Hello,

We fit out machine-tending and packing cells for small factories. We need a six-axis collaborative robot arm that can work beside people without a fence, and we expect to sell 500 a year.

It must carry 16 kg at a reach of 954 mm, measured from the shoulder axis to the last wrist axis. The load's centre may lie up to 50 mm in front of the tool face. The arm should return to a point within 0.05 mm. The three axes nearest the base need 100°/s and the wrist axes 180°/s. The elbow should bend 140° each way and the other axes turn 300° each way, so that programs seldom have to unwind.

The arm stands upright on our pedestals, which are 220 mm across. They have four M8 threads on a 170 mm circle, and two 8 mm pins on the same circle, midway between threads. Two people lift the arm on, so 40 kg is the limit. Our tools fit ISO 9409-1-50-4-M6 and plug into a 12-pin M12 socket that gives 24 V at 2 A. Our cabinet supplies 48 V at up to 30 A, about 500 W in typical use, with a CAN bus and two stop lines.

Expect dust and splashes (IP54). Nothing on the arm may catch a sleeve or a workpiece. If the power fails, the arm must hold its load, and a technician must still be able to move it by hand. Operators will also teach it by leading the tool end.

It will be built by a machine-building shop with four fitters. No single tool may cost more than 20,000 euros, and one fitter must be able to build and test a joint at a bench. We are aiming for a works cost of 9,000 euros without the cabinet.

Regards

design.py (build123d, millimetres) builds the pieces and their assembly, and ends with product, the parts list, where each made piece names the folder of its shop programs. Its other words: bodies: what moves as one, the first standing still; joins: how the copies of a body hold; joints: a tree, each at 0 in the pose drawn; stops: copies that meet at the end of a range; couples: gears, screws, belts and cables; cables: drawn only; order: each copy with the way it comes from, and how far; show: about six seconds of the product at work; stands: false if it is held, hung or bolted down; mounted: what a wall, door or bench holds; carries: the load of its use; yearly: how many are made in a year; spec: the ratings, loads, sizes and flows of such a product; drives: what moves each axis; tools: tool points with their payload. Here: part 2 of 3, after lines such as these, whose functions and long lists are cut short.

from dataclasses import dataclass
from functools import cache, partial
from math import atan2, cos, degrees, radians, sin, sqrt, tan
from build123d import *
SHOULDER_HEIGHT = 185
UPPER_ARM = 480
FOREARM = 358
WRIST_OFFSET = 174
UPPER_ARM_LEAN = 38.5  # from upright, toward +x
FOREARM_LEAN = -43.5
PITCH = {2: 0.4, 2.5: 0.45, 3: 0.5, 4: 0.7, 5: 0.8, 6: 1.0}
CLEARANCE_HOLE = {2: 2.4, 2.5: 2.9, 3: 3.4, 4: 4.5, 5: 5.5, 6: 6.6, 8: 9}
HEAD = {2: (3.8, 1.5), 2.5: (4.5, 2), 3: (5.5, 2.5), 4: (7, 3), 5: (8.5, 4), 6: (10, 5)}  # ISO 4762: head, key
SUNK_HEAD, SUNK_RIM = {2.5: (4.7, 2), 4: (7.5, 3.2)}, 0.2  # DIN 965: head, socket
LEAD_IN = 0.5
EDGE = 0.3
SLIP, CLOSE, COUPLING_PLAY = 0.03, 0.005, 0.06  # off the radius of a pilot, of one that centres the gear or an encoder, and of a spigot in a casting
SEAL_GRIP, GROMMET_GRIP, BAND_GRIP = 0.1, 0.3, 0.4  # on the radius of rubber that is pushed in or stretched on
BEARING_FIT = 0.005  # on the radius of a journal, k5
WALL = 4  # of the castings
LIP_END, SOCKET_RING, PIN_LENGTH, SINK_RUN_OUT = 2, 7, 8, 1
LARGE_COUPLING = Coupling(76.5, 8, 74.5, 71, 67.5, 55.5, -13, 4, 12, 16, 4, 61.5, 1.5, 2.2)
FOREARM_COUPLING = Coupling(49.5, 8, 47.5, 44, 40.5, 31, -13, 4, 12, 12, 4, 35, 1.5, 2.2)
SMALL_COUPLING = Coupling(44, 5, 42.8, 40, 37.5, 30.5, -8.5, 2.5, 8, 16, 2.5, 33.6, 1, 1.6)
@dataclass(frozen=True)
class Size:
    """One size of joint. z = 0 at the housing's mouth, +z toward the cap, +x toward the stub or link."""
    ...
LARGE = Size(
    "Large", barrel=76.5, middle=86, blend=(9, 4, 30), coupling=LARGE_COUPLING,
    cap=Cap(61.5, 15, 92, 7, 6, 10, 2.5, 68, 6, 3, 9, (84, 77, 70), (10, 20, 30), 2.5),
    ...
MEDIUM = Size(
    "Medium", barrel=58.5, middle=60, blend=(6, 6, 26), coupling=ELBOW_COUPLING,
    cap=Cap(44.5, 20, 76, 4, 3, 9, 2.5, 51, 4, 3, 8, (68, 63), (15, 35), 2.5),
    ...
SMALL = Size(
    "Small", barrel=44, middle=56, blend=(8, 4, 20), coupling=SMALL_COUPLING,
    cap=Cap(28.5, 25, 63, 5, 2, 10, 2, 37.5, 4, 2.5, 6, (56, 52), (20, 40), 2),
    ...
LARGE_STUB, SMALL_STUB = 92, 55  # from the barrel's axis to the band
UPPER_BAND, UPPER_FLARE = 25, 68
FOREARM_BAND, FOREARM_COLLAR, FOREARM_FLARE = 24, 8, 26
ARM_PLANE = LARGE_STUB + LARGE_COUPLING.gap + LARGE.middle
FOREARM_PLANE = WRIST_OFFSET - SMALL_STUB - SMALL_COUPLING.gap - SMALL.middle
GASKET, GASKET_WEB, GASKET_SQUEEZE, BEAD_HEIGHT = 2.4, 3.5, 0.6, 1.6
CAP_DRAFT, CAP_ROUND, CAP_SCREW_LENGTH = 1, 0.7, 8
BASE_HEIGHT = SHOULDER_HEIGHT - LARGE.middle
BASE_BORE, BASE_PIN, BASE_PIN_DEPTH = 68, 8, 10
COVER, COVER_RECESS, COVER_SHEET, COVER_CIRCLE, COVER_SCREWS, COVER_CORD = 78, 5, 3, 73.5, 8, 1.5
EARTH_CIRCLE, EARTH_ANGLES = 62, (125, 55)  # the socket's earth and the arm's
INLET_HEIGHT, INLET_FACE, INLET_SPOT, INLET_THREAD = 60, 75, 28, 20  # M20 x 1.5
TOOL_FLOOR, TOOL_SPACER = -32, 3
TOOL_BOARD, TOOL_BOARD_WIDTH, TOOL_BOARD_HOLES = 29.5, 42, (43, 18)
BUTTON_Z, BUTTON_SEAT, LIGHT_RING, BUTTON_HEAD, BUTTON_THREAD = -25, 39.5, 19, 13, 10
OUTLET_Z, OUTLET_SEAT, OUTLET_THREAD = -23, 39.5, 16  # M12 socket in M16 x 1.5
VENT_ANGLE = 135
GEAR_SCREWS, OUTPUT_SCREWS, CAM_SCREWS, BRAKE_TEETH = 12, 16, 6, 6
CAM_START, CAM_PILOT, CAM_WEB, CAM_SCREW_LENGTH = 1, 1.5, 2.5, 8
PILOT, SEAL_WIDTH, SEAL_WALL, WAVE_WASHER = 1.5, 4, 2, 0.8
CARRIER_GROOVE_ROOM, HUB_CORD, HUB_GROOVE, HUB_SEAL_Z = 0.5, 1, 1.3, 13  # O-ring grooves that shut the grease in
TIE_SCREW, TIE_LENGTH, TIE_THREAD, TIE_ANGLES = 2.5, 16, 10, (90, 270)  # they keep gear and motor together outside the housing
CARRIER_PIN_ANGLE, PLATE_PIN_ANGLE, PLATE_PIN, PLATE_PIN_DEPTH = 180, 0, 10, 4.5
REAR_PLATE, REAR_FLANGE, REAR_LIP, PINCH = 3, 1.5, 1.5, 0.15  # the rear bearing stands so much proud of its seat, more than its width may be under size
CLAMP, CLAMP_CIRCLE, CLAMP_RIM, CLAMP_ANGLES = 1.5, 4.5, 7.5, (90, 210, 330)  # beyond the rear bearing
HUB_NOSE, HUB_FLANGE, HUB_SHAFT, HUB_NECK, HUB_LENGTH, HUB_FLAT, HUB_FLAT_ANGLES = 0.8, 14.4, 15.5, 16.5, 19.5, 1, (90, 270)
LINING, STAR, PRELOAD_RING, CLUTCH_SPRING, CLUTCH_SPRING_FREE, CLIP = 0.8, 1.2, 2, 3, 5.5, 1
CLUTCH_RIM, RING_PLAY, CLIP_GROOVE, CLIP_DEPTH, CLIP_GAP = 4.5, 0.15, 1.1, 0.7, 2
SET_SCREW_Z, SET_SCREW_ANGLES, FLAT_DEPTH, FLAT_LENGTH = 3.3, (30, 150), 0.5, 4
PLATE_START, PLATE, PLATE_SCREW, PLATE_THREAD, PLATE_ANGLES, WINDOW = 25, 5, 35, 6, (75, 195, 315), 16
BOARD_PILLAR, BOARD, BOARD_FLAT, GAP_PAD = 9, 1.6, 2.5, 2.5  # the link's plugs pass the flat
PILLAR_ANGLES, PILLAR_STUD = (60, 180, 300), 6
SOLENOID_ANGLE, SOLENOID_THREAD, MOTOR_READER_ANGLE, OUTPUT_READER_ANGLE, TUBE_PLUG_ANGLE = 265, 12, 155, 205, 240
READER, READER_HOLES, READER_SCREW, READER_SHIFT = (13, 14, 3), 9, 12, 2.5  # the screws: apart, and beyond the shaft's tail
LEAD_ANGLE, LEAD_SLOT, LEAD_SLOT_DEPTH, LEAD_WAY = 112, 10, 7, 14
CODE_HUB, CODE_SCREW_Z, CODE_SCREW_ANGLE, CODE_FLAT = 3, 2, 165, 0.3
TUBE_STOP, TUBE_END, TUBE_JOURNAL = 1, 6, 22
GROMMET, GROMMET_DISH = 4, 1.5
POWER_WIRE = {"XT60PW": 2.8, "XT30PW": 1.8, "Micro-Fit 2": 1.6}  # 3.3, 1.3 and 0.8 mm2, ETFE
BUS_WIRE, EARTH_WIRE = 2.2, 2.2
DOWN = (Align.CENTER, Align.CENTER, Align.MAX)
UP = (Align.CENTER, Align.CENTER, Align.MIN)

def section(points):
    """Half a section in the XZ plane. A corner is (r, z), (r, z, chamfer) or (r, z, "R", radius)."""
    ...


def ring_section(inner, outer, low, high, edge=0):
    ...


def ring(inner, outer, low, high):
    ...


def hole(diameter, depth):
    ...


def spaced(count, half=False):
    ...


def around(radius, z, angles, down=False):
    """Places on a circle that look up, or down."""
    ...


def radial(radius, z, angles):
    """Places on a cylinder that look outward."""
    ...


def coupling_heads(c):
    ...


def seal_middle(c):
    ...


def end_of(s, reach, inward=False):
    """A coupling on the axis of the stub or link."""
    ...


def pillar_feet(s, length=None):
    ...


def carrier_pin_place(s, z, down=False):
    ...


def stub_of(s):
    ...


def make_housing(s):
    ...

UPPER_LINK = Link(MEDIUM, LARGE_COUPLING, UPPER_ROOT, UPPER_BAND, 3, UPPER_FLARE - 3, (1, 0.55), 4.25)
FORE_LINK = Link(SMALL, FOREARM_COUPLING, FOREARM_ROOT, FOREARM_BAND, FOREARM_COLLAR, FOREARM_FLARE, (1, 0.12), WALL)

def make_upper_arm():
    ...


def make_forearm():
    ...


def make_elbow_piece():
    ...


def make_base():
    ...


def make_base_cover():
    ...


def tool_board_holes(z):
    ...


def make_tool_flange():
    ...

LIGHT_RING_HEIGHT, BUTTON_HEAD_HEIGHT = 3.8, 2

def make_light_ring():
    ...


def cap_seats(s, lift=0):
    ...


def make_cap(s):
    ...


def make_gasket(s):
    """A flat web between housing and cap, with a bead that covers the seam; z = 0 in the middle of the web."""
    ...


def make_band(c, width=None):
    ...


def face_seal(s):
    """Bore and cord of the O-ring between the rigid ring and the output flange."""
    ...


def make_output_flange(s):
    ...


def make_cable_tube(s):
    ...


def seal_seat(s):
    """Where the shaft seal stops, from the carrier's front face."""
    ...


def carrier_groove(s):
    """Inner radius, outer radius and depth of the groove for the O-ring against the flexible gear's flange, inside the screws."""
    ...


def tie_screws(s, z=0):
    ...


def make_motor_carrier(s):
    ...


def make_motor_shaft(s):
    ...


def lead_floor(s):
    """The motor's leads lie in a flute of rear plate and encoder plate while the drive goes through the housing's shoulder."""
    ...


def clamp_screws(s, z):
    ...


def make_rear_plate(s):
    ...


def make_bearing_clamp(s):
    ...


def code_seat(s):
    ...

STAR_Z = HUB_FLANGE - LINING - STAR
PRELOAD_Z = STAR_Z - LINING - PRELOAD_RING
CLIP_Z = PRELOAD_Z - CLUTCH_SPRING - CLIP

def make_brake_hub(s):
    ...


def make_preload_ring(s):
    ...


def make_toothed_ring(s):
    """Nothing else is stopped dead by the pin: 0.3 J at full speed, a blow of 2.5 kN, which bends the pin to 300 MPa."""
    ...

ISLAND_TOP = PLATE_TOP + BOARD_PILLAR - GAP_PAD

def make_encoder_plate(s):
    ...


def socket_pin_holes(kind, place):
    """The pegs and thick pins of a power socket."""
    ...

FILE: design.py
@cache
def make_drive_board(s):
    with BuildPart() as board:
        with BuildSketch():
            Circle(s.board)
            with Locations((s.carrier - BOARD_FLAT, 0)):
                Rectangle(s.board, 2 * s.board, align=(Align.MIN, Align.CENTER), mode=Mode.SUBTRACT)
            Circle(s.tube[0], mode=Mode.SUBTRACT)
            with Locations(around(s.pin_circle, 0, [SOLENOID_ANGLE])):
                Circle(KNOB_HOLE / 2, mode=Mode.SUBTRACT)
            with Locations(around(s.pillar_circle, 0, PILLAR_ANGLES)):
                Circle(1.6, mode=Mode.SUBTRACT)
        extrude(amount=BOARD)
        for name, (kind, *_) in sockets(s).items():
            socket_pin_holes(kind, socket_place(s, name))
    return board.part


@cache
def make_tool_board():
    with BuildPart() as board:
        with BuildSketch():
            Circle(TOOL_BOARD)
            Rectangle(2 * TOOL_BOARD + 1, TOOL_BOARD_WIDTH, mode=Mode.INTERSECT)
            with Locations(tool_board_holes(0)):
                Circle(1.35, mode=Mode.SUBTRACT)
        extrude(amount=BOARD)
        socket_pin_holes(TOOL_SOCKETS["power"][0], tool_socket_place("power"))
    return board.part


def turned(points):
    with BuildPart() as part:
        revolve(section(points))
    return part.part


@cache
def make_screw(thread, length):
    head, key = HEAD[thread]
    with BuildPart() as screw:
        revolve(section([(0, -length), (thread / 2, -length, 0.12 * thread), (thread / 2, 0), (head / 2, 0), (head / 2, thread, 0.1 * thread), (0, thread)]))
        with BuildSketch(Plane.XY.offset(thread)):
            RegularPolygon(key / 2, 6, major_radius=False)
        extrude(amount=-0.55 * thread, mode=Mode.SUBTRACT)
    return screw.part


@cache
def make_sunk_screw(thread, length):
    """z = 0 where the cone ends; the length takes in the head."""
    (head, key), tip = SUNK_HEAD[thread], SUNK_RIM - length
    with BuildPart() as screw:
        revolve(section([(0, tip), (thread / 2, tip, 0.12 * thread), (thread / 2, (thread - head) / 2), (head / 2, 0), (head / 2, SUNK_RIM), (0, SUNK_RIM)]))
        with BuildSketch(Plane.XY.offset(SUNK_RIM)):
            RegularPolygon(key / 2, 6)
        extrude(amount=-0.4 * thread, mode=Mode.SUBTRACT)
    return screw.part


@cache
def make_button_screw(length):
    with BuildPart() as screw:
        revolve(section([(0, -length), (1.5, -length, 0.36), (1.5, 0), (2.85, 0), (2.85, 0.25), (2.4, 1), (1.3, 1.65), (0, 1.65)]))
        with BuildSketch(Plane.XY.offset(1.65)):
            RegularPolygon(1, 6, major_radius=False)
        extrude(amount=-1, mode=Mode.SUBTRACT)
    return screw.part


@cache
def make_set_screw(thread=3, length=4):
    with BuildPart() as screw:
        revolve(section([(0, -length), (thread / 2, -length, 0.12 * thread), (thread / 2, 0), (0, 0)]))
        with BuildSketch():
            RegularPolygon({2: 0.9, 3: 1.5}[thread] / 2, 6, major_radius=False)
        extrude(amount=-0.39 * length, mode=Mode.SUBTRACT)
    return screw.part


@cache
def make_pin(diameter, length=PIN_LENGTH):
    return turned([(0, 0), (diameter / 2, 0, EDGE), (diameter / 2, length, EDGE), (0, length)])


def pillar_socket(length):
    return min(length - 3, 7)


@cache
def make_pillar(thread, length, stud):
    with BuildPart() as pillar:
        with BuildSketch():
            RegularPolygon({2.5: 4, 3: 5}[thread] / 2, 6, major_radius=False, rotation=30)
        extrude(amount=length)
        revolve(section([(0, -stud), (thread / 2, -stud, EDGE), (thread / 2, 0), (0, 0)]))
        with Locations((0, 0, length)):
            hole(thread, pillar_socket(length))
    return pillar.part


@cache
def make_o_ring(bore, cord):
    with BuildPart() as o_ring:
        Torus((bore + cord) / 2, cord / 2)
    return o_ring.part


@cache
def make_inner_ring(bearing):
    _, bore, outside, width = bearing
    r = bore / 2 + 0.16 * (outside - bore)
    return turned([(bore / 2, 0, EDGE), (r, 0), (r, width), (bore / 2, width, EDGE)])


@cache
def make_outer_ring(bearing):
    """With the balls and both seals."""
    _, bore, outside, width = bearing
    inner, rim = bore / 2 + 0.16 * (outside - bore) + 0.03, outside / 2 - 0.16 * (outside - bore)
    return turned([(inner, EDGE), (rim, EDGE), (rim, 0), (outside / 2, 0, EDGE), (outside / 2, width, EDGE), (rim, width), (rim, width - EDGE), (inner, width - EDGE)])


@cache
def make_wave_washer(bearing):
    return ring(bearing[2] / 2 - 2.6, bearing[2] / 2 - 0.3, 0, WAVE_WASHER)


@cache
def make_friction_washer(s):
    return ring(s.hub + 0.1, s.hub + CLUTCH_RIM, 0, LINING)


@cache
def make_clutch_spring(s):
    return ring(s.hub + 0.3, s.hub + 3.5, 0, CLUTCH_SPRING)


@cache
def make_retaining_ring(s):
    with BuildPart() as clip:
        revolve(ring_section(s.hub - CLIP_DEPTH, s.hub + 2.8, 0, CLIP))
        with Locations((s.hub, 0, 0)):
            Box(s.hub, CLIP_GAP, CLIP, align=UP, mode=Mode.SUBTRACT)
    return clip.part


def pad_length(s):
    return int(lead_floor(s) - s.island[0])


@cache
def make_gap_pad(s):
    with BuildPart() as pad:
        Box(pad_length(s), s.island[1] - 1, GAP_PAD, align=UP)
    return pad.part


@cache
def make_lip_seal(shaft, seat, width):
    """The lip is drawn into the shaft that it presses on; the open side looks down."""
    return turned([(seat + SEAL_GRIP, 0), (seat + SEAL_GRIP, width, EDGE), (shaft + 0.8, width), (shaft - 0.2, 0.8), (shaft + 0.6, 0.3), (shaft + 1.6, width - 1), (seat - 0.9, width - 1), (seat - 0.9, 0)])


def lanes(s):
    """(x, y, diameter) of the 48 V, 0 V, bus and earth wires in a cable tube; +x is toward the tube's power plug."""
    kind = s.plugs[1]
    return [(0, -PLUS_POLE[kind], POWER_WIRE[kind]), (0, PLUS_POLE[kind], POWER_WIRE[kind]), (-2.8, 2, BUS_WIRE), (-2.8, -2, EARTH_WIRE)]


@cache
def make_grommet(s):
    """Slit to each hole, so that it goes round the threaded wires; the bore then squeezes it shut on them."""
    bore = s.tube[0]
    with BuildPart() as grommet:
        revolve(section([(0, -GROMMET), (bore + GROMMET_GRIP, -GROMMET, LEAD_IN), (bore + GROMMET_GRIP, 0), (bore + 1, 0), (bore + 1, 1), (bore - 0.8, 1, EDGE), (bore - 0.8, -GROMMET_DISH), (0, -GROMMET_DISH)]))
        for x, y, wire in lanes(s):
            with Locations((x, y)):
                hole(wire, GROMMET)
    return grommet.part


def race_ends(s):
    return s.gear.ring_width, s.gear.ring_width + s.gear.race_width - 0.5


@cache
def make_rigid_ring(s):
    gear = s.gear
    with BuildPart() as rigid:
        revolve(ring_section(gear.cam + 1.1, gear.ring, 0, gear.ring_width, EDGE))
        with Locations(around(gear.output_circle, gear.ring_width, spaced(OUTPUT_SCREWS))):
            hole(CLEARANCE_HOLE[gear.output_screw], gear.ring_width)
    return rigid.part


def output_thread(s):
    return s.gear.output_length - s.web - s.gear.ring_width + 2


@cache
def make_inner_race(s):
    gear, (low, high) = s.gear, race_ends(s)
    middle = (low + high) / 2
    with BuildPart() as race:
        revolve(section([(gear.cam + 1.5, low), (gear.race, low), (gear.race, middle - gear.roller), (gear.race - gear.roller, middle), (gear.race, middle + gear.roller), (gear.race, high), (gear.cam + 1.5, high)]))
        with Locations(around(gear.output_circle, low, spaced(OUTPUT_SCREWS), down=True)):
            hole(gear.output_screw, output_thread(s))
    return race.part


@cache
def make_outer_race(s):
    """With the rollers and the oil seal."""
    gear, (low, high) = s.gear, race_ends(s)
    middle, r = (low + high) / 2, gear.race + 0.05
    with BuildPart() as race:
        revolve(section([(r, low + 1), (gear.outer, low + 1, EDGE), (gear.outer, high + 0.5), (r, high + 0.5), (r, middle + gear.roller), (r - gear.roller, middle), (r, middle - gear.roller)]))
        with Locations(around(gear.fixed_circle, low, spaced(GEAR_SCREWS, half=True), down=True)):
            hole(CLEARANCE_HOLE[gear.fixed_screw], gear.race_width + 1)
        with Locations(around(gear.fixed_circle, high + 0.5, TIE_ANGLES)):
            hole(TIE_SCREW, TIE_THREAD)
    return race.part


@cache
def make_flexible_gear(s):
    gear, brim, skin = s.gear, race_ends(s)[1] + 0.5, 0.6
    with BuildPart() as flexible:
        revolve(section([(gear.cam + 0.05, 0.5), (gear.cam + 1.05, 0.5), (gear.cam + 1.05, gear.ring_width), (gear.cam + skin, gear.ring_width), (gear.cam + skin, brim), (gear.outer, brim),
                         (gear.outer, s.gear_end), (gear.pilot, s.gear_end, EDGE), (gear.pilot, brim + skin), (gear.cam + 0.05, brim + skin)]))
        with Locations(around(gear.fixed_circle, s.gear_end, spaced(GEAR_SCREWS, half=True))):
            hole(CLEARANCE_HOLE[gear.fixed_screw], gear.flange_width)
        with Locations(around(gear.fixed_circle, s.gear_end, TIE_ANGLES)):
            hole(CLEARANCE_HOLE[TIE_SCREW], gear.flange_width)
    return flexible.part


@cache
def make_wave_generator(s):
    """The cam with its thin ball bearing."""
    gear, end, web = s.gear, CAM_START + s.gear.cam_width, s.shaft_start - CAM_WEB
    dish, pilot, balls = s.cam_circle + HEAD[s.cam_screw][0] / 2 + 0.5, s.journal + BEARING_FIT + CLOSE, (0.8 * gear.cam, 0.93 * gear.cam)
    with BuildPart() as cam:
        revolve(section([(s.shaft_bore, web), (dish, web), (dish, CAM_START), (balls[0], CAM_START), (balls[0], CAM_START + 1), (balls[1], CAM_START + 1), (balls[1], CAM_START), (gear.cam, CAM_START), (gear.cam, end),
                         (balls[1], end), (balls[1], end - 1), (balls[0], end - 1), (balls[0], end), (pilot, end, EDGE), (pilot, s.shaft_start), (s.shaft_bore, s.shaft_start)]))
        with Locations(around(s.cam_circle, s.shaft_start, spaced(CAM_SCREWS))):
            hole(CLEARANCE_HOLE[s.cam_screw], CAM_WEB)
    return cam.part


@cache
def make_stator(s):
    m = s.motor
    inner, outer, end = m.bore + 1, m.stator - 2, m.stack + m.winding
    return turned([(m.bore, 0), (inner, 0), (inner, -m.winding, "R", 2), (outer, -m.winding, "R", 2), (outer, 0), (m.stator, 0, EDGE), (m.stator, m.stack), (outer, m.stack), (outer, end, "R", 2), (inner, end, "R", 2), (inner, m.stack), (m.bore, m.stack)])


@cache
def make_rotor(s):
    return turned([(s.journal + 1, 0, EDGE), (s.motor.bore - 0.6, 0), (s.motor.bore - 0.6, s.motor.stack), (s.journal + 1, s.motor.stack)])


SOLENOID_NOSE, SOLENOID_HEAD, SOLENOID_FLATS = 12.5, 5.5, 13
PLUNGER, PLUNGER_LENGTH, BRAKE_PIN, BRAKE_PIN_OUT, BRAKE_STROKE = 7, 6, 5, 0.2, 3
STEM, KNOB, KNOB_HOLE, KNOB_START, KNOB_END = 2.5, 5, 6, 16, 18.5


@cache
def make_solenoid():
    with BuildPart() as solenoid:
        with BuildSketch():
            RegularPolygon(SOLENOID_FLATS / 2, 6, major_radius=False, rotation=30)
        extrude(amount=SOLENOID_HEAD)
        Cylinder(SOLENOID_THREAD / 2, SOLENOID_NOSE, align=DOWN)
        hole(PLUNGER + 0.1, PLUNGER_LENGTH + BRAKE_STROKE)
        hole(BRAKE_PIN + 0.05, SOLENOID_NOSE)
        Cylinder(STEM / 2 + 0.05, SOLENOID_HEAD, align=UP, mode=Mode.SUBTRACT)
    return solenoid.part


@cache
def make_brake_pin():
    """The solenoid's plunger, drawn back by its coil; without power its spring drives the pin between the teeth. With the cap off, the knob frees the joint by hand."""
    tip = -SOLENOID_NOSE - BRAKE_PIN_OUT
    return turned([(0, tip), (BRAKE_PIN / 2, tip, EDGE), (BRAKE_PIN / 2, -PLUNGER_LENGTH), (PLUNGER / 2, -PLUNGER_LENGTH), (PLUNGER / 2, 0),
                   (STEM / 2, 0), (STEM / 2, KNOB_START), (KNOB / 2, KNOB_START), (KNOB / 2, KNOB_END, EDGE), (0, KNOB_END)])


@cache
def make_motor_code_ring(s):
    return turned([(code_seat(s), 0, EDGE), (s.tail + 6.5, 0), (s.tail + 6.5, 2), (code_seat(s), 2)])


def code_screw(s, z=0):
    return radial(s.tube[1] - CODE_FLAT + CODE_HUB, z + CODE_SCREW_Z, [CODE_SCREW_ANGLE])


@cache
def make_output_code_ring(s):
    bore, hub, disc = s.tube[1] + SLIP, s.tube[1] + CODE_HUB, READER[2] + 0.5
    with BuildPart() as code:
        revolve(section([(bore, 0, EDGE), (bore + 0.9, 0), (bore + 0.9, 0.5), (hub, 0.5), (hub, disc), (s.tail + 6.5, disc), (s.tail + 6.5, disc + 2), (bore, disc + 2)]))
        with Locations(code_screw(s)):
            Cylinder(1, 2 * CODE_HUB, mode=Mode.SUBTRACT)
    return code.part


@cache
def make_reader():
    """z = 0 on the plate; the origin lies between its screws."""
    with BuildPart() as reader:
        with Locations((-READER_SHIFT, 0, 0)):
            Box(*READER, align=UP)
        with Locations([(0, side * READER_HOLES / 2, READER[2]) for side in (-1, 1)]):
            hole(CLEARANCE_HOLE[2], READER[2])
    return reader.part


# width, length with the plug in, height
PLUGS = {"XT60PW": (15.5, 29, 8.4), "XT30PW": (10.2, 22, 5.2), "MR30PW": (13.2, 22, 5.2), "Micro-Fit 2": (9.7, 17.5, 5.6), "Micro-Fit 3": (12.7, 17.5, 5.6),
         "JST GH 2": (5.8, 7.2, 4.3), "JST GH 4": (8.3, 7.2, 4.3), "JST GH 5": (9.5, 7.2, 4.3), "JST GH 12": (18.3, 7.2, 4.3)}
# behind the plug's end, to the sides, diameter
SOCKET_PINS = {"XT60PW": (26.5, (-3.6, 3.6), 2.7), "XT30PW": (20, (-2.5, 2.5), 1.9), "MR30PW": (20, (-3.5, 0, 3.5), 1.9), "Micro-Fit 2": (12.2, (0,), 3), "Micro-Fit 3": (12.2, (0,), 3)}
PLUS_POLE = {"XT60PW": -3.6, "XT30PW": 2.5, "Micro-Fit 2": -1.5}  # to the side


@cache
def make_plug(kind):
    """A keyed socket on the board with its plug; the wires leave toward +x at the origin."""
    width, length, height = PLUGS[kind]
    with BuildPart() as plug:
        with Locations((-0.7 * length, 0, 0)):
            Box(0.6 * length, width, height, align=UP)
        with Locations((-0.2 * length, 0, height / 2)):
            Box(0.4 * length, width - 1.2, height - 1)
        with Locations((-0.4 * length, 0, height - 0.5)):
            Box(0.4 * length, 2.4, 1.2, align=UP)  # latch
    return plug.part


LUG, LUG_LENGTH, LUG_AXIS, LUG_BARREL = 0.8, 11, 2.4, 3.2


@cache
def make_lug():
    """A crimped ring terminal; the wire leaves toward +x."""
    with BuildPart() as lug:
        revolve(ring_section(1.6, 3, 0, LUG))
        with BuildSketch(Plane.XZ):
            Polygon((2, 0), (3.4, 0), (6.5, LUG_AXIS - 1), (6.5, LUG_AXIS), (3.4, LUG), (2, LUG), align=None)
        extrude(amount=1.2, both=True)
        with Locations(Pos(LUG_LENGTH, 0, LUG_AXIS) * Rot(Y=90)):
            Cylinder(LUG_BARREL / 2, 5, align=DOWN)
    return lug.part


INLET_LENGTH, OUTLET_LENGTH, BUTTON_LENGTH = 11, 13, 16


@cache
def make_inlet():
    with BuildPart() as inlet:
        revolve(section([(0, -INLET_LENGTH), (INLET_THREAD / 2, -INLET_LENGTH, LEAD_IN), (INLET_THREAD / 2, 0), (11.5, 0), (11.5, 14, LEAD_IN), (9, 14), (9, 5), (0, 5)]))
        with BuildSketch():
            RegularPolygon(12, 6, major_radius=False)
        extrude(amount=4)
        with Locations((0, 0, 5)), PolarLocations(5.5, 8):
            Cylinder(1, 7, align=UP)
    return inlet.part


@cache
def make_outlet():
    with BuildPart() as outlet:
        revolve(section([(0, -OUTLET_LENGTH), (OUTLET_THREAD / 2, -OUTLET_LENGTH, LEAD_IN), (OUTLET_THREAD / 2, 0), (9.2, 0), (9.2, 4, LEAD_IN), (6, 4), (6, -4), (4.1, -4), (4.1, 3), (0, 3)]))
        with Locations((0, 0, 3)):
            with PolarLocations(2.8, 9):
                hole(0.7, 3)
            with PolarLocations(1, 3):
                hole(0.7, 3)
    return outlet.part


@cache
def make_button():
    return turned([(0, -BUTTON_LENGTH), (BUTTON_THREAD / 2, -BUTTON_LENGTH, LEAD_IN), (BUTTON_THREAD / 2, 0), (BUTTON_HEAD / 2, 0), (BUTTON_HEAD / 2, BUTTON_HEAD_HEIGHT, EDGE),
                   (5, BUTTON_HEAD_HEIGHT), (5, BUTTON_HEAD_HEIGHT + 0.4, EDGE), (0, BUTTON_HEAD_HEIGHT + 0.4)])


@cache
def make_spacer():
    return ring(1.35, 2.5, 0, TOOL_SPACER)


# ================================================================ where the joints stand
def lean(angle):
    return Vector(sin(radians(angle)), 0, cos(radians(angle)))


RIGHT, BACK, UPWARD = Vector(1, 0, 0), Vector(0, 1, 0), Vector(0, 0, 1)
UPPER_WAY, FORE_WAY = lean(UPPER_ARM_LEAN), lean(FOREARM_LEAN)
SHOULDER = UPWARD * SHOULDER_HEIGHT
ELBOW = SHOULDER + UPPER_WAY * UPPER_ARM
WRIST = ELBOW + FORE_WAY * FOREARM
WRIST_2 = WRIST - BACK * WRIST_OFFSET
WRIST_3 = WRIST_2 + UPWARD * (SMALL.middle + SMALL_COUPLING.gap + SMALL_STUB)


def frame(s, middle, stub, cap):
    return Plane(middle - cap * s.middle, stub, cap).location


def stub_frame(s, housing):
    return housing * end_of(s, stub_of(s) + s.coupling.gap)


H1, H2 = frame(LARGE, SHOULDER, -BACK, UPWARD), frame(LARGE, SHOULDER - BACK * ARM_PLANE, UPPER_WAY, -BACK)
H3, H4 = frame(MEDIUM, ELBOW - BACK * ARM_PLANE, -UPPER_WAY, -BACK), frame(SMALL, WRIST - BACK * FOREARM_PLANE, -FORE_WAY, BACK)
H5, H6 = frame(SMALL, WRIST_2, BACK, -UPWARD), frame(SMALL, WRIST_3, -UPWARD, RIGHT)
BASE_TOP = Pos(0, 0, BASE_HEIGHT)
ELBOW_PLACE = frame(MEDIUM, ELBOW - BACK * ARM_PLANE, FORE_WAY, -BACK)
TOOL_PLACE = frame(SMALL, WRIST_3, UPWARD, RIGHT)
UPPER_ROOT_PLACE, FORE_ROOT_PLACE = H3 * UPPER_LINK.at, H4 * FORE_LINK.at


@dataclass(frozen=True, eq=False)
class Drive:
    name: str
    size: Size
    housing: Location
    output: Location
    casting: str
    housing_body: str
    output_body: str


DRIVES = [Drive("base", LARGE, H1, BASE_TOP, "Large housing-1", "shoulder link", "foot"),
          Drive("shoulder", LARGE, H2, stub_frame(LARGE, H1), "Large housing-2", "upper arm", "shoulder link"),
          Drive("elbow", MEDIUM, H3, ELBOW_PLACE, "Upper arm-1", "upper arm", "forearm"),
          Drive("wrist 1", SMALL, H4, stub_frame(SMALL, H5), "Forearm-1", "forearm", "first wrist link"),
          Drive("wrist 2", SMALL, H5, stub_frame(SMALL, H6), "Small housing-1", "first wrist link", "second wrist link"),
          Drive("wrist 3", SMALL, H6, TOOL_PLACE, "Small housing-2", "second wrist link", "tool")]


def board_top(s):
    return s.plate_top + BOARD_PILLAR + BOARD


def wire_gap(s):
    """Where the wires go down between the drive and the housing's wall."""
    return s.barrel - WALL - POWER_WIRE[s.plugs[0]] / 2 - 0.5


def sockets(s):
    """The drive board's sockets: kind, angle, radius of the plug's end, and whether the wires leave toward the rim or toward the cable tube."""
    (link, tube, motor), rim = s.plugs, s.board - 3.5
    return {"link power": (link, 18, min(rim + 2, wire_gap(s) - 3.2 * POWER_WIRE[link]), 1), "link bus": ("JST GH 5", -15, rim, 1),
            "tube power": (tube, TUBE_PLUG_ANGLE, s.tube_plug, -1), "tube bus": ("JST GH 5", 315, s.tube_plug + 6, -1), "motor": (motor, LEAD_ANGLE, rim, 1),
            "brake": ("JST GH 2", 284, rim, 1), "motor encoder": ("JST GH 4", MOTOR_READER_ANGLE, rim, 1), "output encoder": ("JST GH 4", OUTPUT_READER_ANGLE, rim, 1)}


def board_place(socket, z):
    _, angle, mouth, way = socket
    return Rot(Z=angle) * Pos(mouth, 0, z) * Rot(Z=90 - 90 * way)


def socket_place(s, name):
    return board_place(sockets(s)[name], board_top(s))


EARTH_DROP = -22  # where the earth wire goes down past the board's rim


def earth_lugs(s):
    """Under two of the board's screws: the first looks at the cable tube, the second at the rim."""
    _, tube, link = (Pos(p.position) for p in around(s.pillar_circle, board_top(s), PILLAR_ANGLES))
    heading = around(wire_gap(s), board_top(s), [EARTH_DROP])[0].position - link.position
    return [tube, link * Rot(Z=degrees(atan2(heading.Y, heading.X)))]


BASE_LUGS = [p * Rot(Z=180) for p in around(EARTH_CIRCLE, BASE_HEIGHT + LARGE_COUPLING.floor - SOCKET_RING, EARTH_ANGLES, down=True)]
TOOL_BOARD_Z = TOOL_FLOOR + TOOL_SPACER
TOOL_LUG = tool_board_holes(TOOL_BOARD_Z + BOARD)[-1] * Rot(Z=170)
TOOL_SOCKETS = {"power": ("Micro-Fit 2", 0, 9, -1), "bus": ("JST GH 5", 180, 9, -1), "button": ("JST GH 4", 90, 18, 1), "outlet": ("JST GH 12", 270, 17, 1)}


def tool_socket_place(name):
    return board_place(TOOL_SOCKETS[name], TOOL_BOARD_Z + BOARD)


# ================================================================ the parts list of a joint
STEEL, BLACK, WHITE, GREY = "stainless steel", "blackened steel", "#f2f2f0 paint", "#8e9092 rubber"
SOLENOID = f"pin brake solenoid 48 V 3 W, spring applied, {BRAKE_PIN} mm pin, {BRAKE_STROKE} stroke, with release knob, M{SOLENOID_THREAD} x 1"


def made(name, material, finish):
    return {"folder": name.lower().replace(" ", "_"), "material": material, "finish": finish}


def bought(name, material, finish, grams, **more):
    return {"bought": name, "material": material, "finish": finish, "grams": grams, **more}


EARTH_LUG = bought("ring terminal M3 for 1.5 mm2", "copper", "tin", 0.6)


def thread(male, d, start, end, pitch=None):
    return {"male": male, "d": d, "pitch": pitch or PITCH[d], "from": list(start), "to": list(end)}


def cap_screw(d, length):
    return partial(make_screw, d, length), {"bought": f"ISO4762 M{d}x{length}", "finish": BLACK}


def button_screw(length):
    return partial(make_button_screw, length), {"bought": f"ISO7380 M3x{length}", "finish": BLACK}


def sunk_screw(d, length):
    threads = [thread(True, d, (0, 0, (d - SUNK_HEAD[d][0]) / 2), (0, 0, SUNK_RIM - length))]
    return partial(make_sunk_screw, d, length), bought(f"countersunk screw DIN 965 M{d} x {length}, hexalobular, 10.9", "steel", BLACK, round(0.007 * d * d * length, 1), threads=threads)


def sealing_screw(d, length):
    threads = [thread(True, d, (0, 0, 0), (0, 0, -length))]
    return partial(make_screw, d, length), bought(f"self-sealing socket cap screw M{d} x {length}, O-ring captive under the head", "stainless steel 304", STEEL, round(0.01 * d * d * length, 1), threads=threads)


def pillar(d, length, stud):
    threads = [thread(True, d, (0, 0, 0), (0, 0, -stud)), thread(False, d, (0, 0, length), (0, 0, length - pillar_socket(length)))]
    return partial(make_pillar, d, length, stud), bought(f"hexagon standoff M{d} x {length}, male-female", "steel", "zinc steel", round(0.015 * d * d * length + 0.3, 1), threads=threads)


def o_ring(bore, cord):
    """Drawn as fitted; the ring is the next smaller stock size."""
    return partial(make_o_ring, bore, cord), {"bought": f"ORING {int(bore)}x{cord}", "material": "rubber NBR", "finish": "black rubber"}


def spigot_seal(c):
    return o_ring(round(2 * (c.socket - c.rebate), 1), c.cord)


def dowel(diameter, length=PIN_LENGTH):
    return partial(make_pin, diameter, length), {"bought": f"ISO2338 {diameter}x{length}"}


def plug(kind):
    amps, colour, grams = {"XT6": (60, "yellow", 7), "XT3": (30, "yellow", 3), "MR3": (30, "yellow", 3), "Mic": (8.5, "black", 3), "JST": (1, "#e8e2cf", 1)}[kind[:3]]
    return partial(make_plug, kind), bought(f"{kind} board connector with keyed plug, {amps} A", "PA6", f"{colour} plastic", grams)


def bearing_ring(bearing, maker):
    number, bore, outside, width = bearing
    grams = 0.0045 * (outside**2 - bore**2) * width * (0.3 if maker is make_inner_ring else 0.7)
    return partial(maker, bearing), bought(f"ball bearing {number}-2RS {bore} x {outside} x {width}", "bearing steel 100Cr6", "steel", round(grams))


def lip_seal(shaft, seat, width):
    return partial(make_lip_seal, shaft, seat, width), bought(f"radial lip seal {2 * shaft:g} x {2 * seat:g} x {width}", "rubber NBR", "black rubber", round(shaft / 5))

@cache
def joint_parts(s):
    """Name: what makes its shape, its entry in the list of pieces, what carries it (housing, output, tube, rotor or brake pin), and its places."""
    c, gear, motor, cap, here = s.coupling, s.gear, s.motor, s.cap, [Location()]
    hub, plate, board = s.carrier_end + REAR_PLATE, s.carrier_end + PLATE_START, s.plate_top + BOARD_PILLAR
    reducer = f"strain wave reducer, hat type, size {gear.size}, {gear.ratio - 1}:1, with crossed roller bearing"
    frameless = f"frameless servo motor {2 * motor.stator:g} x {motor.stack}, 48 V, {motor.torque} Nm rated, {motor.peak} Nm and {motor.amps} A peak"
    race_threads = [thread(False, gear.output_screw, p.position, p.position + UPWARD * output_thread(s)) for p in around(gear.output_circle, gear.ring_width, spaced(OUTPUT_SCREWS))]
    tie_threads = [thread(False, TIE_SCREW, p.position, p.position - UPWARD * TIE_THREAD) for p in around(gear.fixed_circle, s.gear_end - gear.flange_width, TIE_ANGLES)]
    readers = [Rot(Z=MOTOR_READER_ANGLE) * Pos(s.tail + READER_SCREW, 0, plate) * Rot(X=180), Rot(Z=OUTPUT_READER_ANGLE) * Pos(s.tail + READER_SCREW, 0, s.plate_top)]
    brake = around(s.pin_circle, s.plate_top, [SOLENOID_ANGLE])
    code_thread = [thread(False, 2, p.position, (p * Pos(0, 0, CODE_FLAT - CODE_HUB)).position) for p in code_screw(s)]
    grommet = partial(make_grommet, s), bought(f"slit four-hole strain relief grommet for a {2 * s.tube[0]:g} bore", "rubber EPDM", "black rubber", 1)

    def at(z, down=False):
        return [Pos(0, 0, z) * Rot(X=180 * down)]

    def own(name, maker, material, finish, carrier, places):
        return {name: (maker, made(f"{s.name} {name}", material, finish), carrier, places)}

    parts = {
        **own("cap", partial(make_cap, s), "PC-ABS", "#f2f2f0 plastic", "housing", at(s.middle)),
        **own("gasket", partial(make_gasket, s), "silicone", "#e6e6e4 rubber", "housing", at(s.middle + cap.seam + GASKET / 2)),
        **own("seam band", partial(make_band, c), "rubber EPDM", GREY, "output", here),
        **own("output flange", partial(make_output_flange, s), "aluminium 7075-T6", "aluminium", "output", here),
        **own("cable tube", partial(make_cable_tube, s), "alloy steel 42CrMo4", "steel", "tube", at(TUBE_STOP - s.web)),
        **own("motor carrier", partial(make_motor_carrier, s), "aluminium 6061-T6", "aluminium", "housing", at(s.gear_end)),
        **own("motor shaft", partial(make_motor_shaft, s), "alloy steel 42CrMo4", "steel", "rotor", at(s.shaft_start)),
        **own("rear plate", partial(make_rear_plate, s), "aluminium 6061-T6", "aluminium", "housing", at(s.carrier_end)),
        **own("bearing clamp", partial(make_bearing_clamp, s), "stainless steel 304", STEEL, "housing", at(hub)),
        **own("brake hub", partial(make_brake_hub, s), "alloy steel 42CrMo4", "steel", "rotor", at(hub)),
        **own("preload ring", partial(make_preload_ring, s), "steel C45", BLACK, "rotor", at(hub + PRELOAD_Z)),
        **own("toothed ring", partial(make_toothed_ring, s), "spring steel", BLACK, "rotor", at(hub + STAR_Z)),
        **own("encoder plate", partial(make_encoder_plate, s), "aluminium 6061-T6", "aluminium", "housing", at(s.carrier_end)),
        **own("drive board", partial(make_drive_board, s), "FR4", "green", "housing", at(board)),
        "rigid ring": (partial(make_rigid_ring, s), bought(reducer, "ductile iron", "steel", gear.grams[0]), "output", here),
        "flexible gear": (partial(make_flexible_gear, s), bought(reducer, "steel", "steel", gear.grams[1]), "housing", here),
        "wave generator": (partial(make_wave_generator, s), bought(reducer, "steel", "steel", gear.grams[2]), "rotor", here),
        "inner race": (partial(make_inner_race, s), bought(reducer, "bearing steel 100Cr6", "steel", gear.grams[3], threads=race_threads), "output", here),
        "outer race": (partial(make_outer_race, s), bought(reducer, "bearing steel 100Cr6", BLACK, gear.grams[4], threads=tie_threads), "housing", here),
        "stator": (partial(make_stator, s), bought(frameless, "steel", "copper", motor.grams[0]), "housing", at(s.stack_start)),
        "rotor": (partial(make_rotor, s), bought(frameless, "steel", BLACK, motor.grams[1]), "rotor", at(s.stack_start)),
        "front bearing inner": (*bearing_ring(s.front_bearing, make_inner_ring), "rotor", at(s.shoulder - s.front_bearing[3])),
        "front bearing outer": (*bearing_ring(s.front_bearing, make_outer_ring), "housing", at(s.shoulder - s.front_bearing[3])),
        "rear bearing inner": (*bearing_ring(s.rear_bearing, make_inner_ring), "rotor", at(s.rear_seat)),
        "rear bearing outer": (*bearing_ring(s.rear_bearing, make_outer_ring), "housing", at(s.rear_seat)),
        "tube bearing inner": (*bearing_ring(s.tube_bearing, make_inner_ring), "output", at(s.plate_top - s.tube_bearing[3])),
        "tube bearing outer": (*bearing_ring(s.tube_bearing, make_outer_ring), "housing", at(s.plate_top - s.tube_bearing[3])),
        "wave washer": (partial(make_wave_washer, s.front_bearing), bought(f"bearing preload wave washer for {s.front_bearing[2]} bore, 0.4 thick, free height 2", "spring steel", BLACK, 1), "housing", at(s.gear_end + seal_seat(s) + SEAL_WALL)),
        "shaft seal": (*lip_seal(s.journal, s.shaft_seal, SEAL_WIDTH), "housing", at(s.gear_end + seal_seat(s) - SEAL_WIDTH)),
        "tube seal": (*lip_seal(s.tube[1], s.tube[1] + 3, s.tube_seal), "rotor", at(hub + HUB_NECK)),
        "gear seal": (*o_ring(*face_seal(s)), "output", at(-0.4 * c.cord)),
        "carrier seal": (*o_ring(2 * carrier_groove(s)[0], c.cord), "housing", at(s.gear_end + 0.4 * c.cord)),
        "hub seal": (*o_ring(2 * s.tail, HUB_CORD), "rotor", at(hub + HUB_SEAL_Z)),
        "spigot seal": (*spigot_seal(c), "output", at(seal_middle(c))),
        "grommet": (*grommet, "tube", [Rot(Z=TUBE_PLUG_ANGLE) * p for p in at(-s.web, down=True)]),
        "board grommet": (*grommet, "housing", [Rot(Z=TUBE_PLUG_ANGLE) * p for p in at(board + BOARD)]),
        "brake solenoid": (make_solenoid, bought(SOLENOID, "steel", "zinc steel", 15, threads=[thread(True, SOLENOID_THREAD, (0, 0, 0), (0, 0, -SOLENOID_NOSE), 1)]), "housing", brake),
        "brake pin": (make_brake_pin, bought(SOLENOID, "bearing steel 100Cr6", "steel", 3), "brake pin", brake),
        "motor code ring": (partial(make_motor_code_ring, s), bought(f"absolute magnetic code ring 17 bit, bore {2 * code_seat(s):g}", "steel", BLACK, round(s.tail * 0.7)), "rotor", at(hub + HUB_NECK)),
        "output code ring": (partial(make_output_code_ring, s), bought(f"absolute magnetic code ring 20 bit, bore {2 * s.tube[1]:g}", "steel", BLACK, round(s.tail * 1.3), threads=code_thread), "tube", at(s.plate_top)),
        "code ring screw": (partial(make_set_screw, 2, CODE_HUB), {"bought": "ISO4026 M2x3", "finish": BLACK}, "tube", code_screw(s, s.plate_top)),
        "encoder reader": (make_reader, bought("absolute magnetic encoder read head 5 V 0.3 W, RS485, with Wiegand-wire turn counter", "FR4", "dark blue plastic", 2), "housing", readers),
        "power plug": (*plug(s.plugs[1]), "housing", [socket_place(s, "tube power")]),
        "link plug": (*plug(s.plugs[0]), "housing", [socket_place(s, "link power")]),
        "bus plug": (*plug("JST GH 5"), "housing", [socket_place(s, n) for n in ("link bus", "tube bus")]),
        "motor plug": (*plug(s.plugs[2]), "housing", [socket_place(s, "motor")]),
        "brake plug": (*plug("JST GH 2"), "housing", [socket_place(s, "brake")]),
        "encoder plug": (*plug("JST GH 4"), "housing", [socket_place(s, n) for n in ("motor encoder", "output encoder")]),
        "locating pin": (*dowel(c.pin), "output", [Pos(c.pin_circle, 0, c.floor - PIN_LENGTH / 2)]),
        "carrier pin": (*dowel(s.carrier_pin[0]), "housing", carrier_pin_place(s, s.shoulder - PIN_LENGTH / 2)),
        "plate pin": (*dowel(s.plate_pin, PLATE_PIN), "housing", around(s.pillar_circle, s.carrier_end - PLATE_PIN_DEPTH, [PLATE_PIN_ANGLE])),
        "coupling screw": (*sunk_screw(c.screw, c.screw_length), "output", coupling_heads(c)),
        "tie screw": (*sunk_screw(TIE_SCREW, TIE_LENGTH), "housing", tie_screws(s, s.gear_end)),
        "output screw": (*cap_screw(gear.output_screw, gear.output_length), "output", around(gear.output_circle, -s.web, spaced(OUTPUT_SCREWS), down=True)),
        "gear screw": (*cap_screw(gear.fixed_screw, gear.fixed_length), "housing", around(gear.fixed_circle, gear.ring_width + 1, spaced(GEAR_SCREWS, half=True), down=True)),
        "cam screw": (*cap_screw(s.cam_screw, CAM_SCREW_LENGTH), "rotor", around(s.cam_circle, s.shaft_start - CAM_WEB, spaced(CAM_SCREWS), down=True)),
        "clamp screw": (*button_screw(6), "housing", clamp_screws(s, hub + CLAMP)),
        "friction washer": (partial(make_friction_washer, s), bought(f"torque limiter friction disc {2 * s.hub:g} x {2 * (s.hub + CLUTCH_RIM):g} x {LINING}, resin-bonded lining", "phenolic laminate", "brown plastic", 1), "rotor", at(hub + STAR_Z + STAR) + at(hub + STAR_Z - LINING)),
        "clutch spring": (partial(make_clutch_spring, s), bought(f"nested wave spring for a {2 * s.hub:g} shaft, free height {CLUTCH_SPRING_FREE}, {s.clutch} N at {CLUTCH_SPRING}", "spring steel", BLACK, round(s.hub / 6)), "rotor", at(hub + CLIP_Z + CLIP)),
        "retaining ring": (partial(make_retaining_ring, s), bought(f"external retaining ring for a {2 * s.hub:g} shaft, {CLIP} thick", "spring steel", BLACK, round(s.hub / 6), flexible=True), "rotor", at(hub + CLIP_Z)),
        "set screw": (make_set_screw, {"bought": "ISO4026 M3x4", "finish": BLACK}, "rotor", radial(s.tail - FLAT_DEPTH + 4, hub + SET_SCREW_Z, SET_SCREW_ANGLES)),
        "reader screw": (*cap_screw(2, 8), "housing", [p * Pos(0, side * READER_HOLES / 2, READER[2]) for p in readers for side in (-1, 1)]),
        "plate screw": (*cap_screw(3, PLATE_SCREW), "housing", around(s.pillar_circle, s.plate_top, PLATE_ANGLES)),
        "gap pad": (partial(make_gap_pad, s), bought(f"self-adhesive thermal gap pad {pad_length(s)} x {s.island[1] - 1} x {GAP_PAD + 0.5:g}, 3 W/mK", "silicone", "#9aa7b5 rubber", round(s.island[1] / 10)), "housing",
                    around(s.island[0] + pad_length(s) / 2, s.carrier_end + ISLAND_TOP, [LEAD_ANGLE])),
        "board pillar": (*pillar(3, BOARD_PILLAR, PILLAR_STUD), "housing", around(s.pillar_circle, s.plate_top, PILLAR_ANGLES)),
        "earth lug": (make_lug, EARTH_LUG, "housing", earth_lugs(s)),
        "board screw": (*cap_screw(3, 6), "housing", [*around(s.pillar_circle, board + BOARD, PILLAR_ANGLES[:1]), *[p * Pos(0, 0, LUG) for p in earth_lugs(s)]]),
        "cap screw": (*sealing_screw(cap.screw, CAP_SCREW_LENGTH), "housing", [Pos(0, 0, s.middle) * p for p in cap_seats(s, cap.wall)]),
    }
    for name, length in zip(("short", "long") if len(cap.pillars) == 2 else ("short", "middle", "long"), cap.pillars):
        parts[f"{name} cap pillar"] = (*pillar(cap.screw, length, PILLAR_STUD), "housing", pillar_feet(s, length))
    return parts


def drives_of(s):
    return [d for d in DRIVES if d.size is s]


def fitted(s, name):
    """All copies of one part in the joints of one size."""
    maker, _, carrier, places = joint_parts(s)[name]
    return [(d.output if carrier == "output" else d.housing) * p * maker() for d in drives_of(s) for p in places]


INLET_PLACE = radial(INLET_FACE, INLET_HEIGHT, [90])[0]
LIGHT_PLACE = TOOL_PLACE * radial(BUTTON_SEAT, BUTTON_Z, [90])[0]
BUTTON_PLACE = LIGHT_PLACE * Pos(0, 0, LIGHT_RING_HEIGHT - BUTTON_HEAD_HEIGHT)
OUTLET_PLACE = TOOL_PLACE * radial(OUTLET_SEAT, OUTLET_Z, [270])[0]
VENT_PLACE = TOOL_PLACE * radial(SMALL_COUPLING.skin - 0.5, BUTTON_Z, [VENT_ANGLE])[0]
ROOTS = {"Upper arm": (UPPER_LINK, UPPER_ROOT_PLACE), "Forearm": (FORE_LINK, FORE_ROOT_PLACE)}

if __name__ == "__main__":
    assembly = Compound(children=[
        Location() * make_base(),  # Base-1
        Pos(0, 0, COVER_RECESS - COVER_SHEET) * make_base_cover(),  # Base cover-1
        *[p * make_button_screw(8) for p in around(COVER_CIRCLE, COVER_RECESS - COVER_SHEET, spaced(COVER_SCREWS), down=True)],  # Cover screw
        Pos(0, 0, COVER_RECESS + 0.4 * COVER_CORD) * make_o_ring(2 * BASE_BORE, COVER_CORD),  # Cover seal-1
        *[p * make_lug() for p in BASE_LUGS],  # Base earth lug
        *[p * Pos(0, 0, LUG) * make_screw(3, 6) for p in BASE_LUGS],  # Base earth screw
        INLET_PLACE * make_inlet(),  # Arm cable socket-1
        *[h * make_housing(LARGE) for h in (H1, H2)],  # Large housing
        H3 * make_upper_arm(),  # Upper arm-1
        UPPER_ROOT_PLACE * make_band(LARGE_COUPLING, UPPER_BAND),  # Upper arm band-1
        UPPER_ROOT_PLACE * Pos(0, 0, seal_middle(LARGE_COUPLING)) * spigot_seal(LARGE_COUPLING)[0](),  # Upper arm seal-1
        UPPER_ROOT_PLACE * Pos(LARGE_COUPLING.pin_circle, 0, LARGE_COUPLING.floor - PIN_LENGTH / 2) * make_pin(LARGE_COUPLING.pin),  # Upper arm pin-1
        *[UPPER_ROOT_PLACE * p * make_sunk_screw(LARGE_COUPLING.screw, LARGE_COUPLING.screw_length) for p in coupling_heads(LARGE_COUPLING)],  # Upper arm screw
        ELBOW_PLACE * make_elbow_piece(),  # Elbow piece-1
        H4 * make_forearm(),  # Forearm-1
        FORE_ROOT_PLACE * make_band(FOREARM_COUPLING, FOREARM_BAND),  # Forearm band-1
        FORE_ROOT_PLACE * Pos(0, 0, seal_middle(FOREARM_COUPLING)) * spigot_seal(FOREARM_COUPLING)[0](),  # Forearm seal-1
        FORE_ROOT_PLACE * Pos(FOREARM_COUPLING.pin_circle, 0, FOREARM_COUPLING.floor - PIN_LENGTH / 2) * make_pin(FOREARM_COUPLING.pin),  # Forearm pin-1
        *[FORE_ROOT_PLACE * p * make_sunk_screw(FOREARM_COUPLING.screw, FOREARM_COUPLING.screw_length) for p in coupling_heads(FOREARM_COUPLING)],  # Forearm screw
        *[h * make_housing(SMALL) for h in (H5, H6)],  # Small housing
        TOOL_PLACE * make_tool_flange(),  # Tool flange-1
        LIGHT_PLACE * make_light_ring(),  # Light ring-1
        BUTTON_PLACE * make_button(),  # Guide button-1
        OUTLET_PLACE * make_outlet(),  # Tool socket-1
        VENT_PLACE * make_set_screw(),  # Port screw-1
        TOOL_PLACE * Pos(0, 0, TOOL_BOARD_Z) * make_tool_board(),  # Tool board-1
        *[TOOL_PLACE * p * make_spacer() for p in tool_board_holes(TOOL_FLOOR)],  # Tool board spacer
        TOOL_PLACE * TOOL_LUG * make_lug(),  # Tool earth lug-1
        *[TOOL_PLACE * p * make_screw(2.5, 10) for p in (*tool_board_holes(TOOL_BOARD_Z + BOARD)[:-1], TOOL_LUG * Pos(0, 0, LUG))],  # Tool board screw
        TOOL_PLACE * tool_socket_place("power") * make_plug("Micro-Fit 2"),  # Tool power plug-1
        TOOL_PLACE * tool_socket_place("bus") * make_plug("JST GH 5"),  # Tool bus plug-1
        TOOL_PLACE * tool_socket_place("button") * make_plug("JST GH 4"),  # Tool button plug-1
        TOOL_PLACE * tool_socket_place("outlet") * make_plug("JST GH 12"),  # Tool outlet plug-1
        *fitted(LARGE, "cap"),  # Large cap
        *fitted(LARGE, "gasket"),  # Large gasket
        *fitted(LARGE, "seam band"),  # Large seam band
        *fitted(LARGE, "output flange"),  # Large output flange
        *fitted(LARGE, "cable tube"),  # Large cable tube
        *fitted(LARGE, "motor carrier"),  # Large motor carrier
        *fitted(LARGE, "motor shaft"),  # Large motor shaft
        *fitted(LARGE, "rear plate"),  # Large rear plate
        *fitted(LARGE, "bearing clamp"),  # Large bearing clamp
        *fitted(LARGE, "brake hub"),  # Large brake hub
        *fitted(LARGE, "preload ring"),  # Large preload ring
        *fitted(LARGE, "toothed ring"),  # Large toothed ring
        *fitted(LARGE, "encoder plate"),  # Large encoder plate
        *fitted(LARGE, "drive board"),  # Large drive board
        *fitted(LARGE, "rigid ring"),  # Large rigid ring
        *fitted(LARGE, "flexible gear"),  # Large flexible gear
        *fitted(LARGE, "wave generator"),  # Large wave generator
        *fitted(LARGE, "inner race"),  # Large inner race
        *fitted(LARGE, "outer race"),  # Large outer race
        *fitted(LARGE, "stator"),  # Large stator
        *fitted(LARGE, "rotor"),  # Large rotor
        *fitted(LARGE, "front bearing inner"),  # Large front bearing inner
        *fitted(LARGE, "front bearing outer"),  # Large front bearing outer
        *fitted(LARGE, "rear bearing inner"),  # Large rear bearing inner
        *fitted(LARGE, "rear bearing outer"),  # Large rear bearing outer
        *fitted(LARGE, "tube bearing inner"),  # Large tube bearing inner
        *fitted(LARGE, "tube bearing outer"),  # Large tube bearing outer
        *fitted(LARGE, "wave washer"),  # Large wave washer
        *fitted(LARGE, "shaft seal"),  # Large shaft seal
        *fitted(LARGE, "tube seal"),  # Large tube seal
        *fitted(LARGE, "gear seal"),  # Large gear seal
        *fitted(LARGE, "carrier seal"),  # Large carrier seal
        *fitted(LARGE, "hub seal"),  # Large hub seal
        *fitted(LARGE, "spigot seal"),  # Large spigot seal
        *fitted(LARGE, "grommet"),  # Large grommet
        *fitted(LARGE, "board grommet"),  # Large board grommet
        *fitted(LARGE, "brake solenoid"),  # Large brake solenoid
        *fitted(LARGE, "brake pin"),  # Large brake pin
        *fitted(LARGE, "motor code ring"),  # Large motor code ring
        *fitted(LARGE, "output code ring"),  # Large output code ring
        *fitted(LARGE, "code ring screw"),  # Large code ring screw
        *fitted(LARGE, "encoder reader"),  # Large encoder reader
        *fitted(LARGE, "power plug"),  # Large power plug
        *fitted(LARGE, "link plug"),  # Large link plug
        *fitted(LARGE, "bus plug"),  # Large bus plug
        *fitted(LARGE, "motor plug"),  # Large motor plug
        *fitted(LARGE, "brake plug"),  # Large brake plug
        *fitted(LARGE, "encoder plug"),  # Large encoder plug
        *fitted(LARGE, "locating pin"),  # Large locating pin
        *fitted(LARGE, "carrier pin"),  # Large carrier pin
        *fitted(LARGE, "plate pin"),  # Large plate pin
        *fitted(LARGE, "coupling screw"),  # Large coupling screw
        *fitted(LARGE, "tie screw"),  # Large tie screw
        *fitted(LARGE, "output screw"),  # Large output screw
        *fitted(LARGE, "gear screw"),  # Large gear screw
        *fitted(LARGE, "cam screw"),  # Large cam screw
        *fitted(LARGE, "clamp screw"),  # Large clamp screw
        *fitted(LARGE, "friction washer"),  # Large friction washer
        *fitted(LARGE, "clutch spring"),  # Large clutch spring
        *fitted(LARGE, "retaining ring"),  # Large retaining ring
        *fitted(LARGE, "set screw"),  # Large set screw
        *fitted(LARGE, "reader screw"),  # Large reader screw
        *fitted(LARGE, "plate screw"),  # Large plate screw
        *fitted(LARGE, "gap pad"),  # Large gap pad
        *fitted(LARGE, "board pillar"),  # Large board pillar
        *fitted(LARGE, "earth lug"),  # Large earth lug
        *fitted(LARGE, "board screw"),  # Large board screw
        *fitted(LARGE, "cap screw"),  # Large cap screw
        *fitted(LARGE, "short cap pillar"),  # Large short cap pillar
        *fitted(LARGE, "middle cap pillar"),  # Large middle cap pillar
        *fitted(LARGE, "long cap pillar"),  # Large long cap pillar
        *fitted(MEDIUM, "cap"),  # Medium cap
        *fitted(MEDIUM, "gasket"),  # Medium gasket
        *fitted(MEDIUM, "seam band"),  # Medium seam band
        *fitted(MEDIUM, "output flange"),  # Medium output flange
        *fitted(MEDIUM, "cable tube"),  # Medium cable tube
        *fitted(MEDIUM, "motor carrier"),  # Medium motor carrier
        *fitted(MEDIUM, "motor shaft"),  # Medium motor shaft
        *fitted(MEDIUM, "rear plate"),  # Medium rear plate
        *fitted(MEDIUM, "bearing clamp"),  # Medium bearing clamp
        *fitted(MEDIUM, "brake hub"),  # Medium brake hub
        *fitted(MEDIUM, "preload ring"),  # Medium preload ring
        *fitted(MEDIUM, "toothed ring"),  # Medium toothed ring
        *fitted(MEDIUM, "encoder plate"),  # Medium encoder plate
        *fitted(MEDIUM, "drive board"),  # Medium drive board
        *fitted(MEDIUM, "rigid ring"),  # Medium rigid ring
        *fitted(MEDIUM, "flexible gear"),  # Medium flexible gear
        *fitted(MEDIUM, "wave generator"),  # Medium wave generator
        *fitted(MEDIUM, "inner race"),  # Medium inner race
        *fitted(MEDIUM, "outer race"),  # Medium outer race
        *fitted(MEDIUM, "stator"),  # Medium stator
        *fitted(MEDIUM, "rotor"),  # Medium rotor
        *fitted(MEDIUM, "front bearing inner"),  # Medium front bearing inner
        *fitted(MEDIUM, "front bearing outer"),  # Medium front bearing outer
        *fitted(MEDIUM, "rear bearing inner"),  # Medium rear bearing inner
        *fitted(MEDIUM, "rear bearing outer"),  # Medium rear bearing outer
        *fitted(MEDIUM, "tube bearing inner"),  # Medium tube bearing inner
        *fitted(MEDIUM, "tube bearing outer"),  # Medium tube bearing outer
        *fitted(MEDIUM, "wave washer"),  # Medium wave washer
        *fitted(MEDIUM, "shaft seal"),  # Medium shaft seal
        *fitted(MEDIUM, "tube seal"),  # Medium tube seal
        *fitted(MEDIUM, "gear seal"),  # Medium gear seal
        *fitted(MEDIUM, "carrier seal"),  # Medium carrier seal
        *fitted(MEDIUM, "hub seal"),  # Medium hub seal
        *fitted(MEDIUM, "spigot seal"),  # Medium spigot seal
        *fitted(MEDIUM, "grommet"),  # Medium grommet
        *fitted(MEDIUM, "board grommet"),  # Medium board grommet
        *fitted(MEDIUM, "brake solenoid"),  # Medium brake solenoid
        *fitted(MEDIUM, "brake pin"),  # Medium brake pin
        *fitted(MEDIUM, "motor code ring"),  # Medium motor code ring
        *fitted(MEDIUM, "output code ring"),  # Medium output code ring
        *fitted(MEDIUM, "code ring screw"),  # Medium code ring screw
        *fitted(MEDIUM, "encoder reader"),  # Medium encoder reader
        *fitted(MEDIUM, "power plug"),  # Medium power plug
        *fitted(MEDIUM, "link plug"),  # Medium link plug
        *fitted(MEDIUM, "bus plug"),  # Medium bus plug
        *fitted(MEDIUM, "motor plug"),  # Medium motor plug
        *fitted(MEDIUM, "brake plug"),  # Medium brake plug
        *fitted(MEDIUM, "encoder plug"),  # Medium encoder plug
        *fitted(MEDIUM, "locating pin"),  # Medium locating pin
        *fitted(MEDIUM, "carrier pin"),  # Medium carrier pin
        *fitted(MEDIUM, "plate pin"),  # Medium plate pin
        *fitted(MEDIUM, "coupling screw"),  # Medium coupling screw
        *fitted(MEDIUM, "tie screw"),  # Medium tie screw
        *fitted(MEDIUM, "output screw"),  # Medium output screw
        *fitted(MEDIUM, "gear screw"),  # Medium gear screw
        *fitted(MEDIUM, "cam screw"),  # Medium cam screw
        *fitted(MEDIUM, "clamp screw"),  # Medium clamp screw
        *fitted(MEDIUM, "friction washer"),  # Medium friction washer
        *fitted(MEDIUM, "clutch spring"),  # Medium clutch spring
        *fitted(MEDIUM, "retaining ring"),  # Medium retaining ring
        *fitted(MEDIUM, "set screw"),  # Medium set screw
        *fitted(MEDIUM, "reader screw"),  # Medium reader screw
        *fitted(MEDIUM, "plate screw"),  # Medium plate screw
        *fitted(MEDIUM, "gap pad"),  # Medium gap pad
        *fitted(MEDIUM, "board pillar"),  # Medium board pillar
        *fitted(MEDIUM, "earth lug"),  # Medium earth lug
        *fitted(MEDIUM, "board screw"),  # Medium board screw
        *fitted(MEDIUM, "cap screw"),  # Medium cap screw
        *fitted(MEDIUM, "short cap pillar"),  # Medium short cap pillar
        *fitted(MEDIUM, "long cap pillar"),  # Medium long cap pillar
        *fitted(SMALL, "cap"),  # Small cap
        *fitted(SMALL, "gasket"),  # Small gasket
        *fitted(SMALL, "seam band"),  # Small seam band
        *fitted(SMALL, "output flange"),  # Small output flange
        *fitted(SMALL, "cable tube"),  # Small cable tube
        *fitted(SMALL, "motor carrier"),  # Small motor carrier
        *fitted(SMALL, "motor shaft"),  # Small motor shaft
        *fitted(SMALL, "rear plate"),  # Small rear plate
        *fitted(SMALL, "bearing clamp"),  # Small bearing clamp
        *fitted(SMALL, "brake hub"),  # Small brake hub
        *fitted(SMALL, "preload ring"),  # Small preload ring
        *fitted(SMALL, "toothed ring"),  # Small toothed ring
        *fitted(SMALL, "encoder plate"),  # Small encoder plate
        *fitted(SMALL, "drive board"),  # Small drive board
        *fitted(SMALL, "rigid ring"),  # Small rigid ring
        *fitted(SMALL, "flexible gear"),  # Small flexible gear
        *fitted(SMALL, "wave generator"),  # Small wave generator
        *fitted(SMALL, "inner race"),  # Small inner race
        *fitted(SMALL, "outer race"),  # Small outer race
        *fitted(SMALL, "stator"),  # Small stator
        *fitted(SMALL, "rotor"),  # Small rotor
        *fitted(SMALL, "front bearing inner"),  # Small front bearing inner
        *fitted(SMALL, "front bearing outer"),  # Small front bearing outer
        *fitted(SMALL, "rear bearing inner"),  # Small rear bearing inner
        *fitted(SMALL, "rear bearing outer"),  # Small rear bearing outer
        *fitted(SMALL, "tube bearing inner"),  # Small tube bearing inner
        *fitted(SMALL, "tube bearing outer"),  # Small tube bearing outer
        *fitted(SMALL, "wave washer"),  # Small wave washer
        *fitted(SMALL, "shaft seal"),  # Small shaft seal
        *fitted(SMALL, "tube seal"),  # Small tube seal
        *fitted(SMALL, "gear seal"),  # Small gear seal
        *fitted(SMALL, "carrier seal"),  # Small carrier seal
        *fitted(SMALL, "hub seal"),  # Small hub seal
        *fitted(SMALL, "spigot seal"),  # Small spigot seal
        *fitted(SMALL, "grommet"),  # Small grommet
        *fitted(SMALL, "board grommet"),  # Small board grommet
        *fitted(SMALL, "brake solenoid"),  # Small brake solenoid
        *fitted(SMALL, "brake pin"),  # Small brake pin
        *fitted(SMALL, "motor code ring"),  # Small motor code ring
        *fitted(SMALL, "output code ring"),  # Small output code ring
        *fitted(SMALL, "code ring screw"),  # Small code ring screw
        *fitted(SMALL, "encoder reader"),  # Small encoder reader
        *fitted(SMALL, "power plug"),  # Small power plug
        *fitted(SMALL, "link plug"),  # Small link plug
        *fitted(SMALL, "bus plug"),  # Small bus plug
        *fitted(SMALL, "motor plug"),  # Small motor plug
        *fitted(SMALL, "brake plug"),  # Small brake plug
        *fitted(SMALL, "encoder plug"),  # Small encoder plug
        *fitted(SMALL, "locating pin"),  # Small locating pin
        *fitted(SMALL, "carrier pin"),  # Small carrier pin
        *fitted(SMALL, "plate pin"),  # Small plate pin
        *fitted(SMALL, "coupling screw"),  # Small coupling screw
        *fitted(SMALL, "tie screw"),  # Small tie screw
        *fitted(SMALL, "output screw"),  # Small output screw
        *fitted(SMALL, "gear screw"),  # Small gear screw
        *fitted(SMALL, "cam screw"),  # Small cam screw
        *fitted(SMALL, "clamp screw"),  # Small clamp screw
        *fitted(SMALL, "friction washer"),  # Small friction washer
        *fitted(SMALL, "clutch spring"),  # Small clutch spring
        *fitted(SMALL, "retaining ring"),  # Small retaining ring
        *fitted(SMALL, "set screw"),  # Small set screw
        *fitted(SMALL, "reader screw"),  # Small reader screw
        *fitted(SMALL, "plate screw"),  # Small plate screw
        *fitted(SMALL, "gap pad"),  # Small gap pad
        *fitted(SMALL, "board pillar"),  # Small board pillar
        *fitted(SMALL, "earth lug"),  # Small earth lug
        *fitted(SMALL, "board screw"),  # Small board screw
        *fitted(SMALL, "cap screw"),  # Small cap screw
        *fitted(SMALL, "short cap pillar"),  # Small short cap pillar
        *fitted(SMALL, "long cap pillar"),  # Small long cap pillar
    ])


# ================================================================ the product
def copies(drive, name):
    count, first = len(joint_parts(drive.size)[name][3]), drives_of(drive.size).index(drive)
    return [f"{drive.size.name} {name}-{first * count + k + 1}" for k in range(count)]


def copy(drive, name):
    return copies(drive, name)[0]


def numbered(name, count):
    return [f"{name}-{k + 1}" for k in range(count)]


def xyz(vector):
    return [round(v, 5) for v in vector]


def way(place, direction=(0, 0, 1)):
    return xyz((place * Pos(*direction)).position - place.position)


def put(names, direction=None, travel=30):
    names = [names] if isinstance(names, str) else names
    return {"put": names, "from": direction, "travel": travel} if direction else {"put": names}


def group(name, steps, direction=None, travel=30):
    return [{"group": name, "steps": steps}, put("@" + name, direction, travel)]


def stretched_on(name):  # rubber rings are stretched over what lies in their way
    return {"put": [name], "in_place": "opened"}


def radial_steps(names, place, places, travel=20):
    return [put(name, way(place * p), travel) for name, p in zip(names, places)]
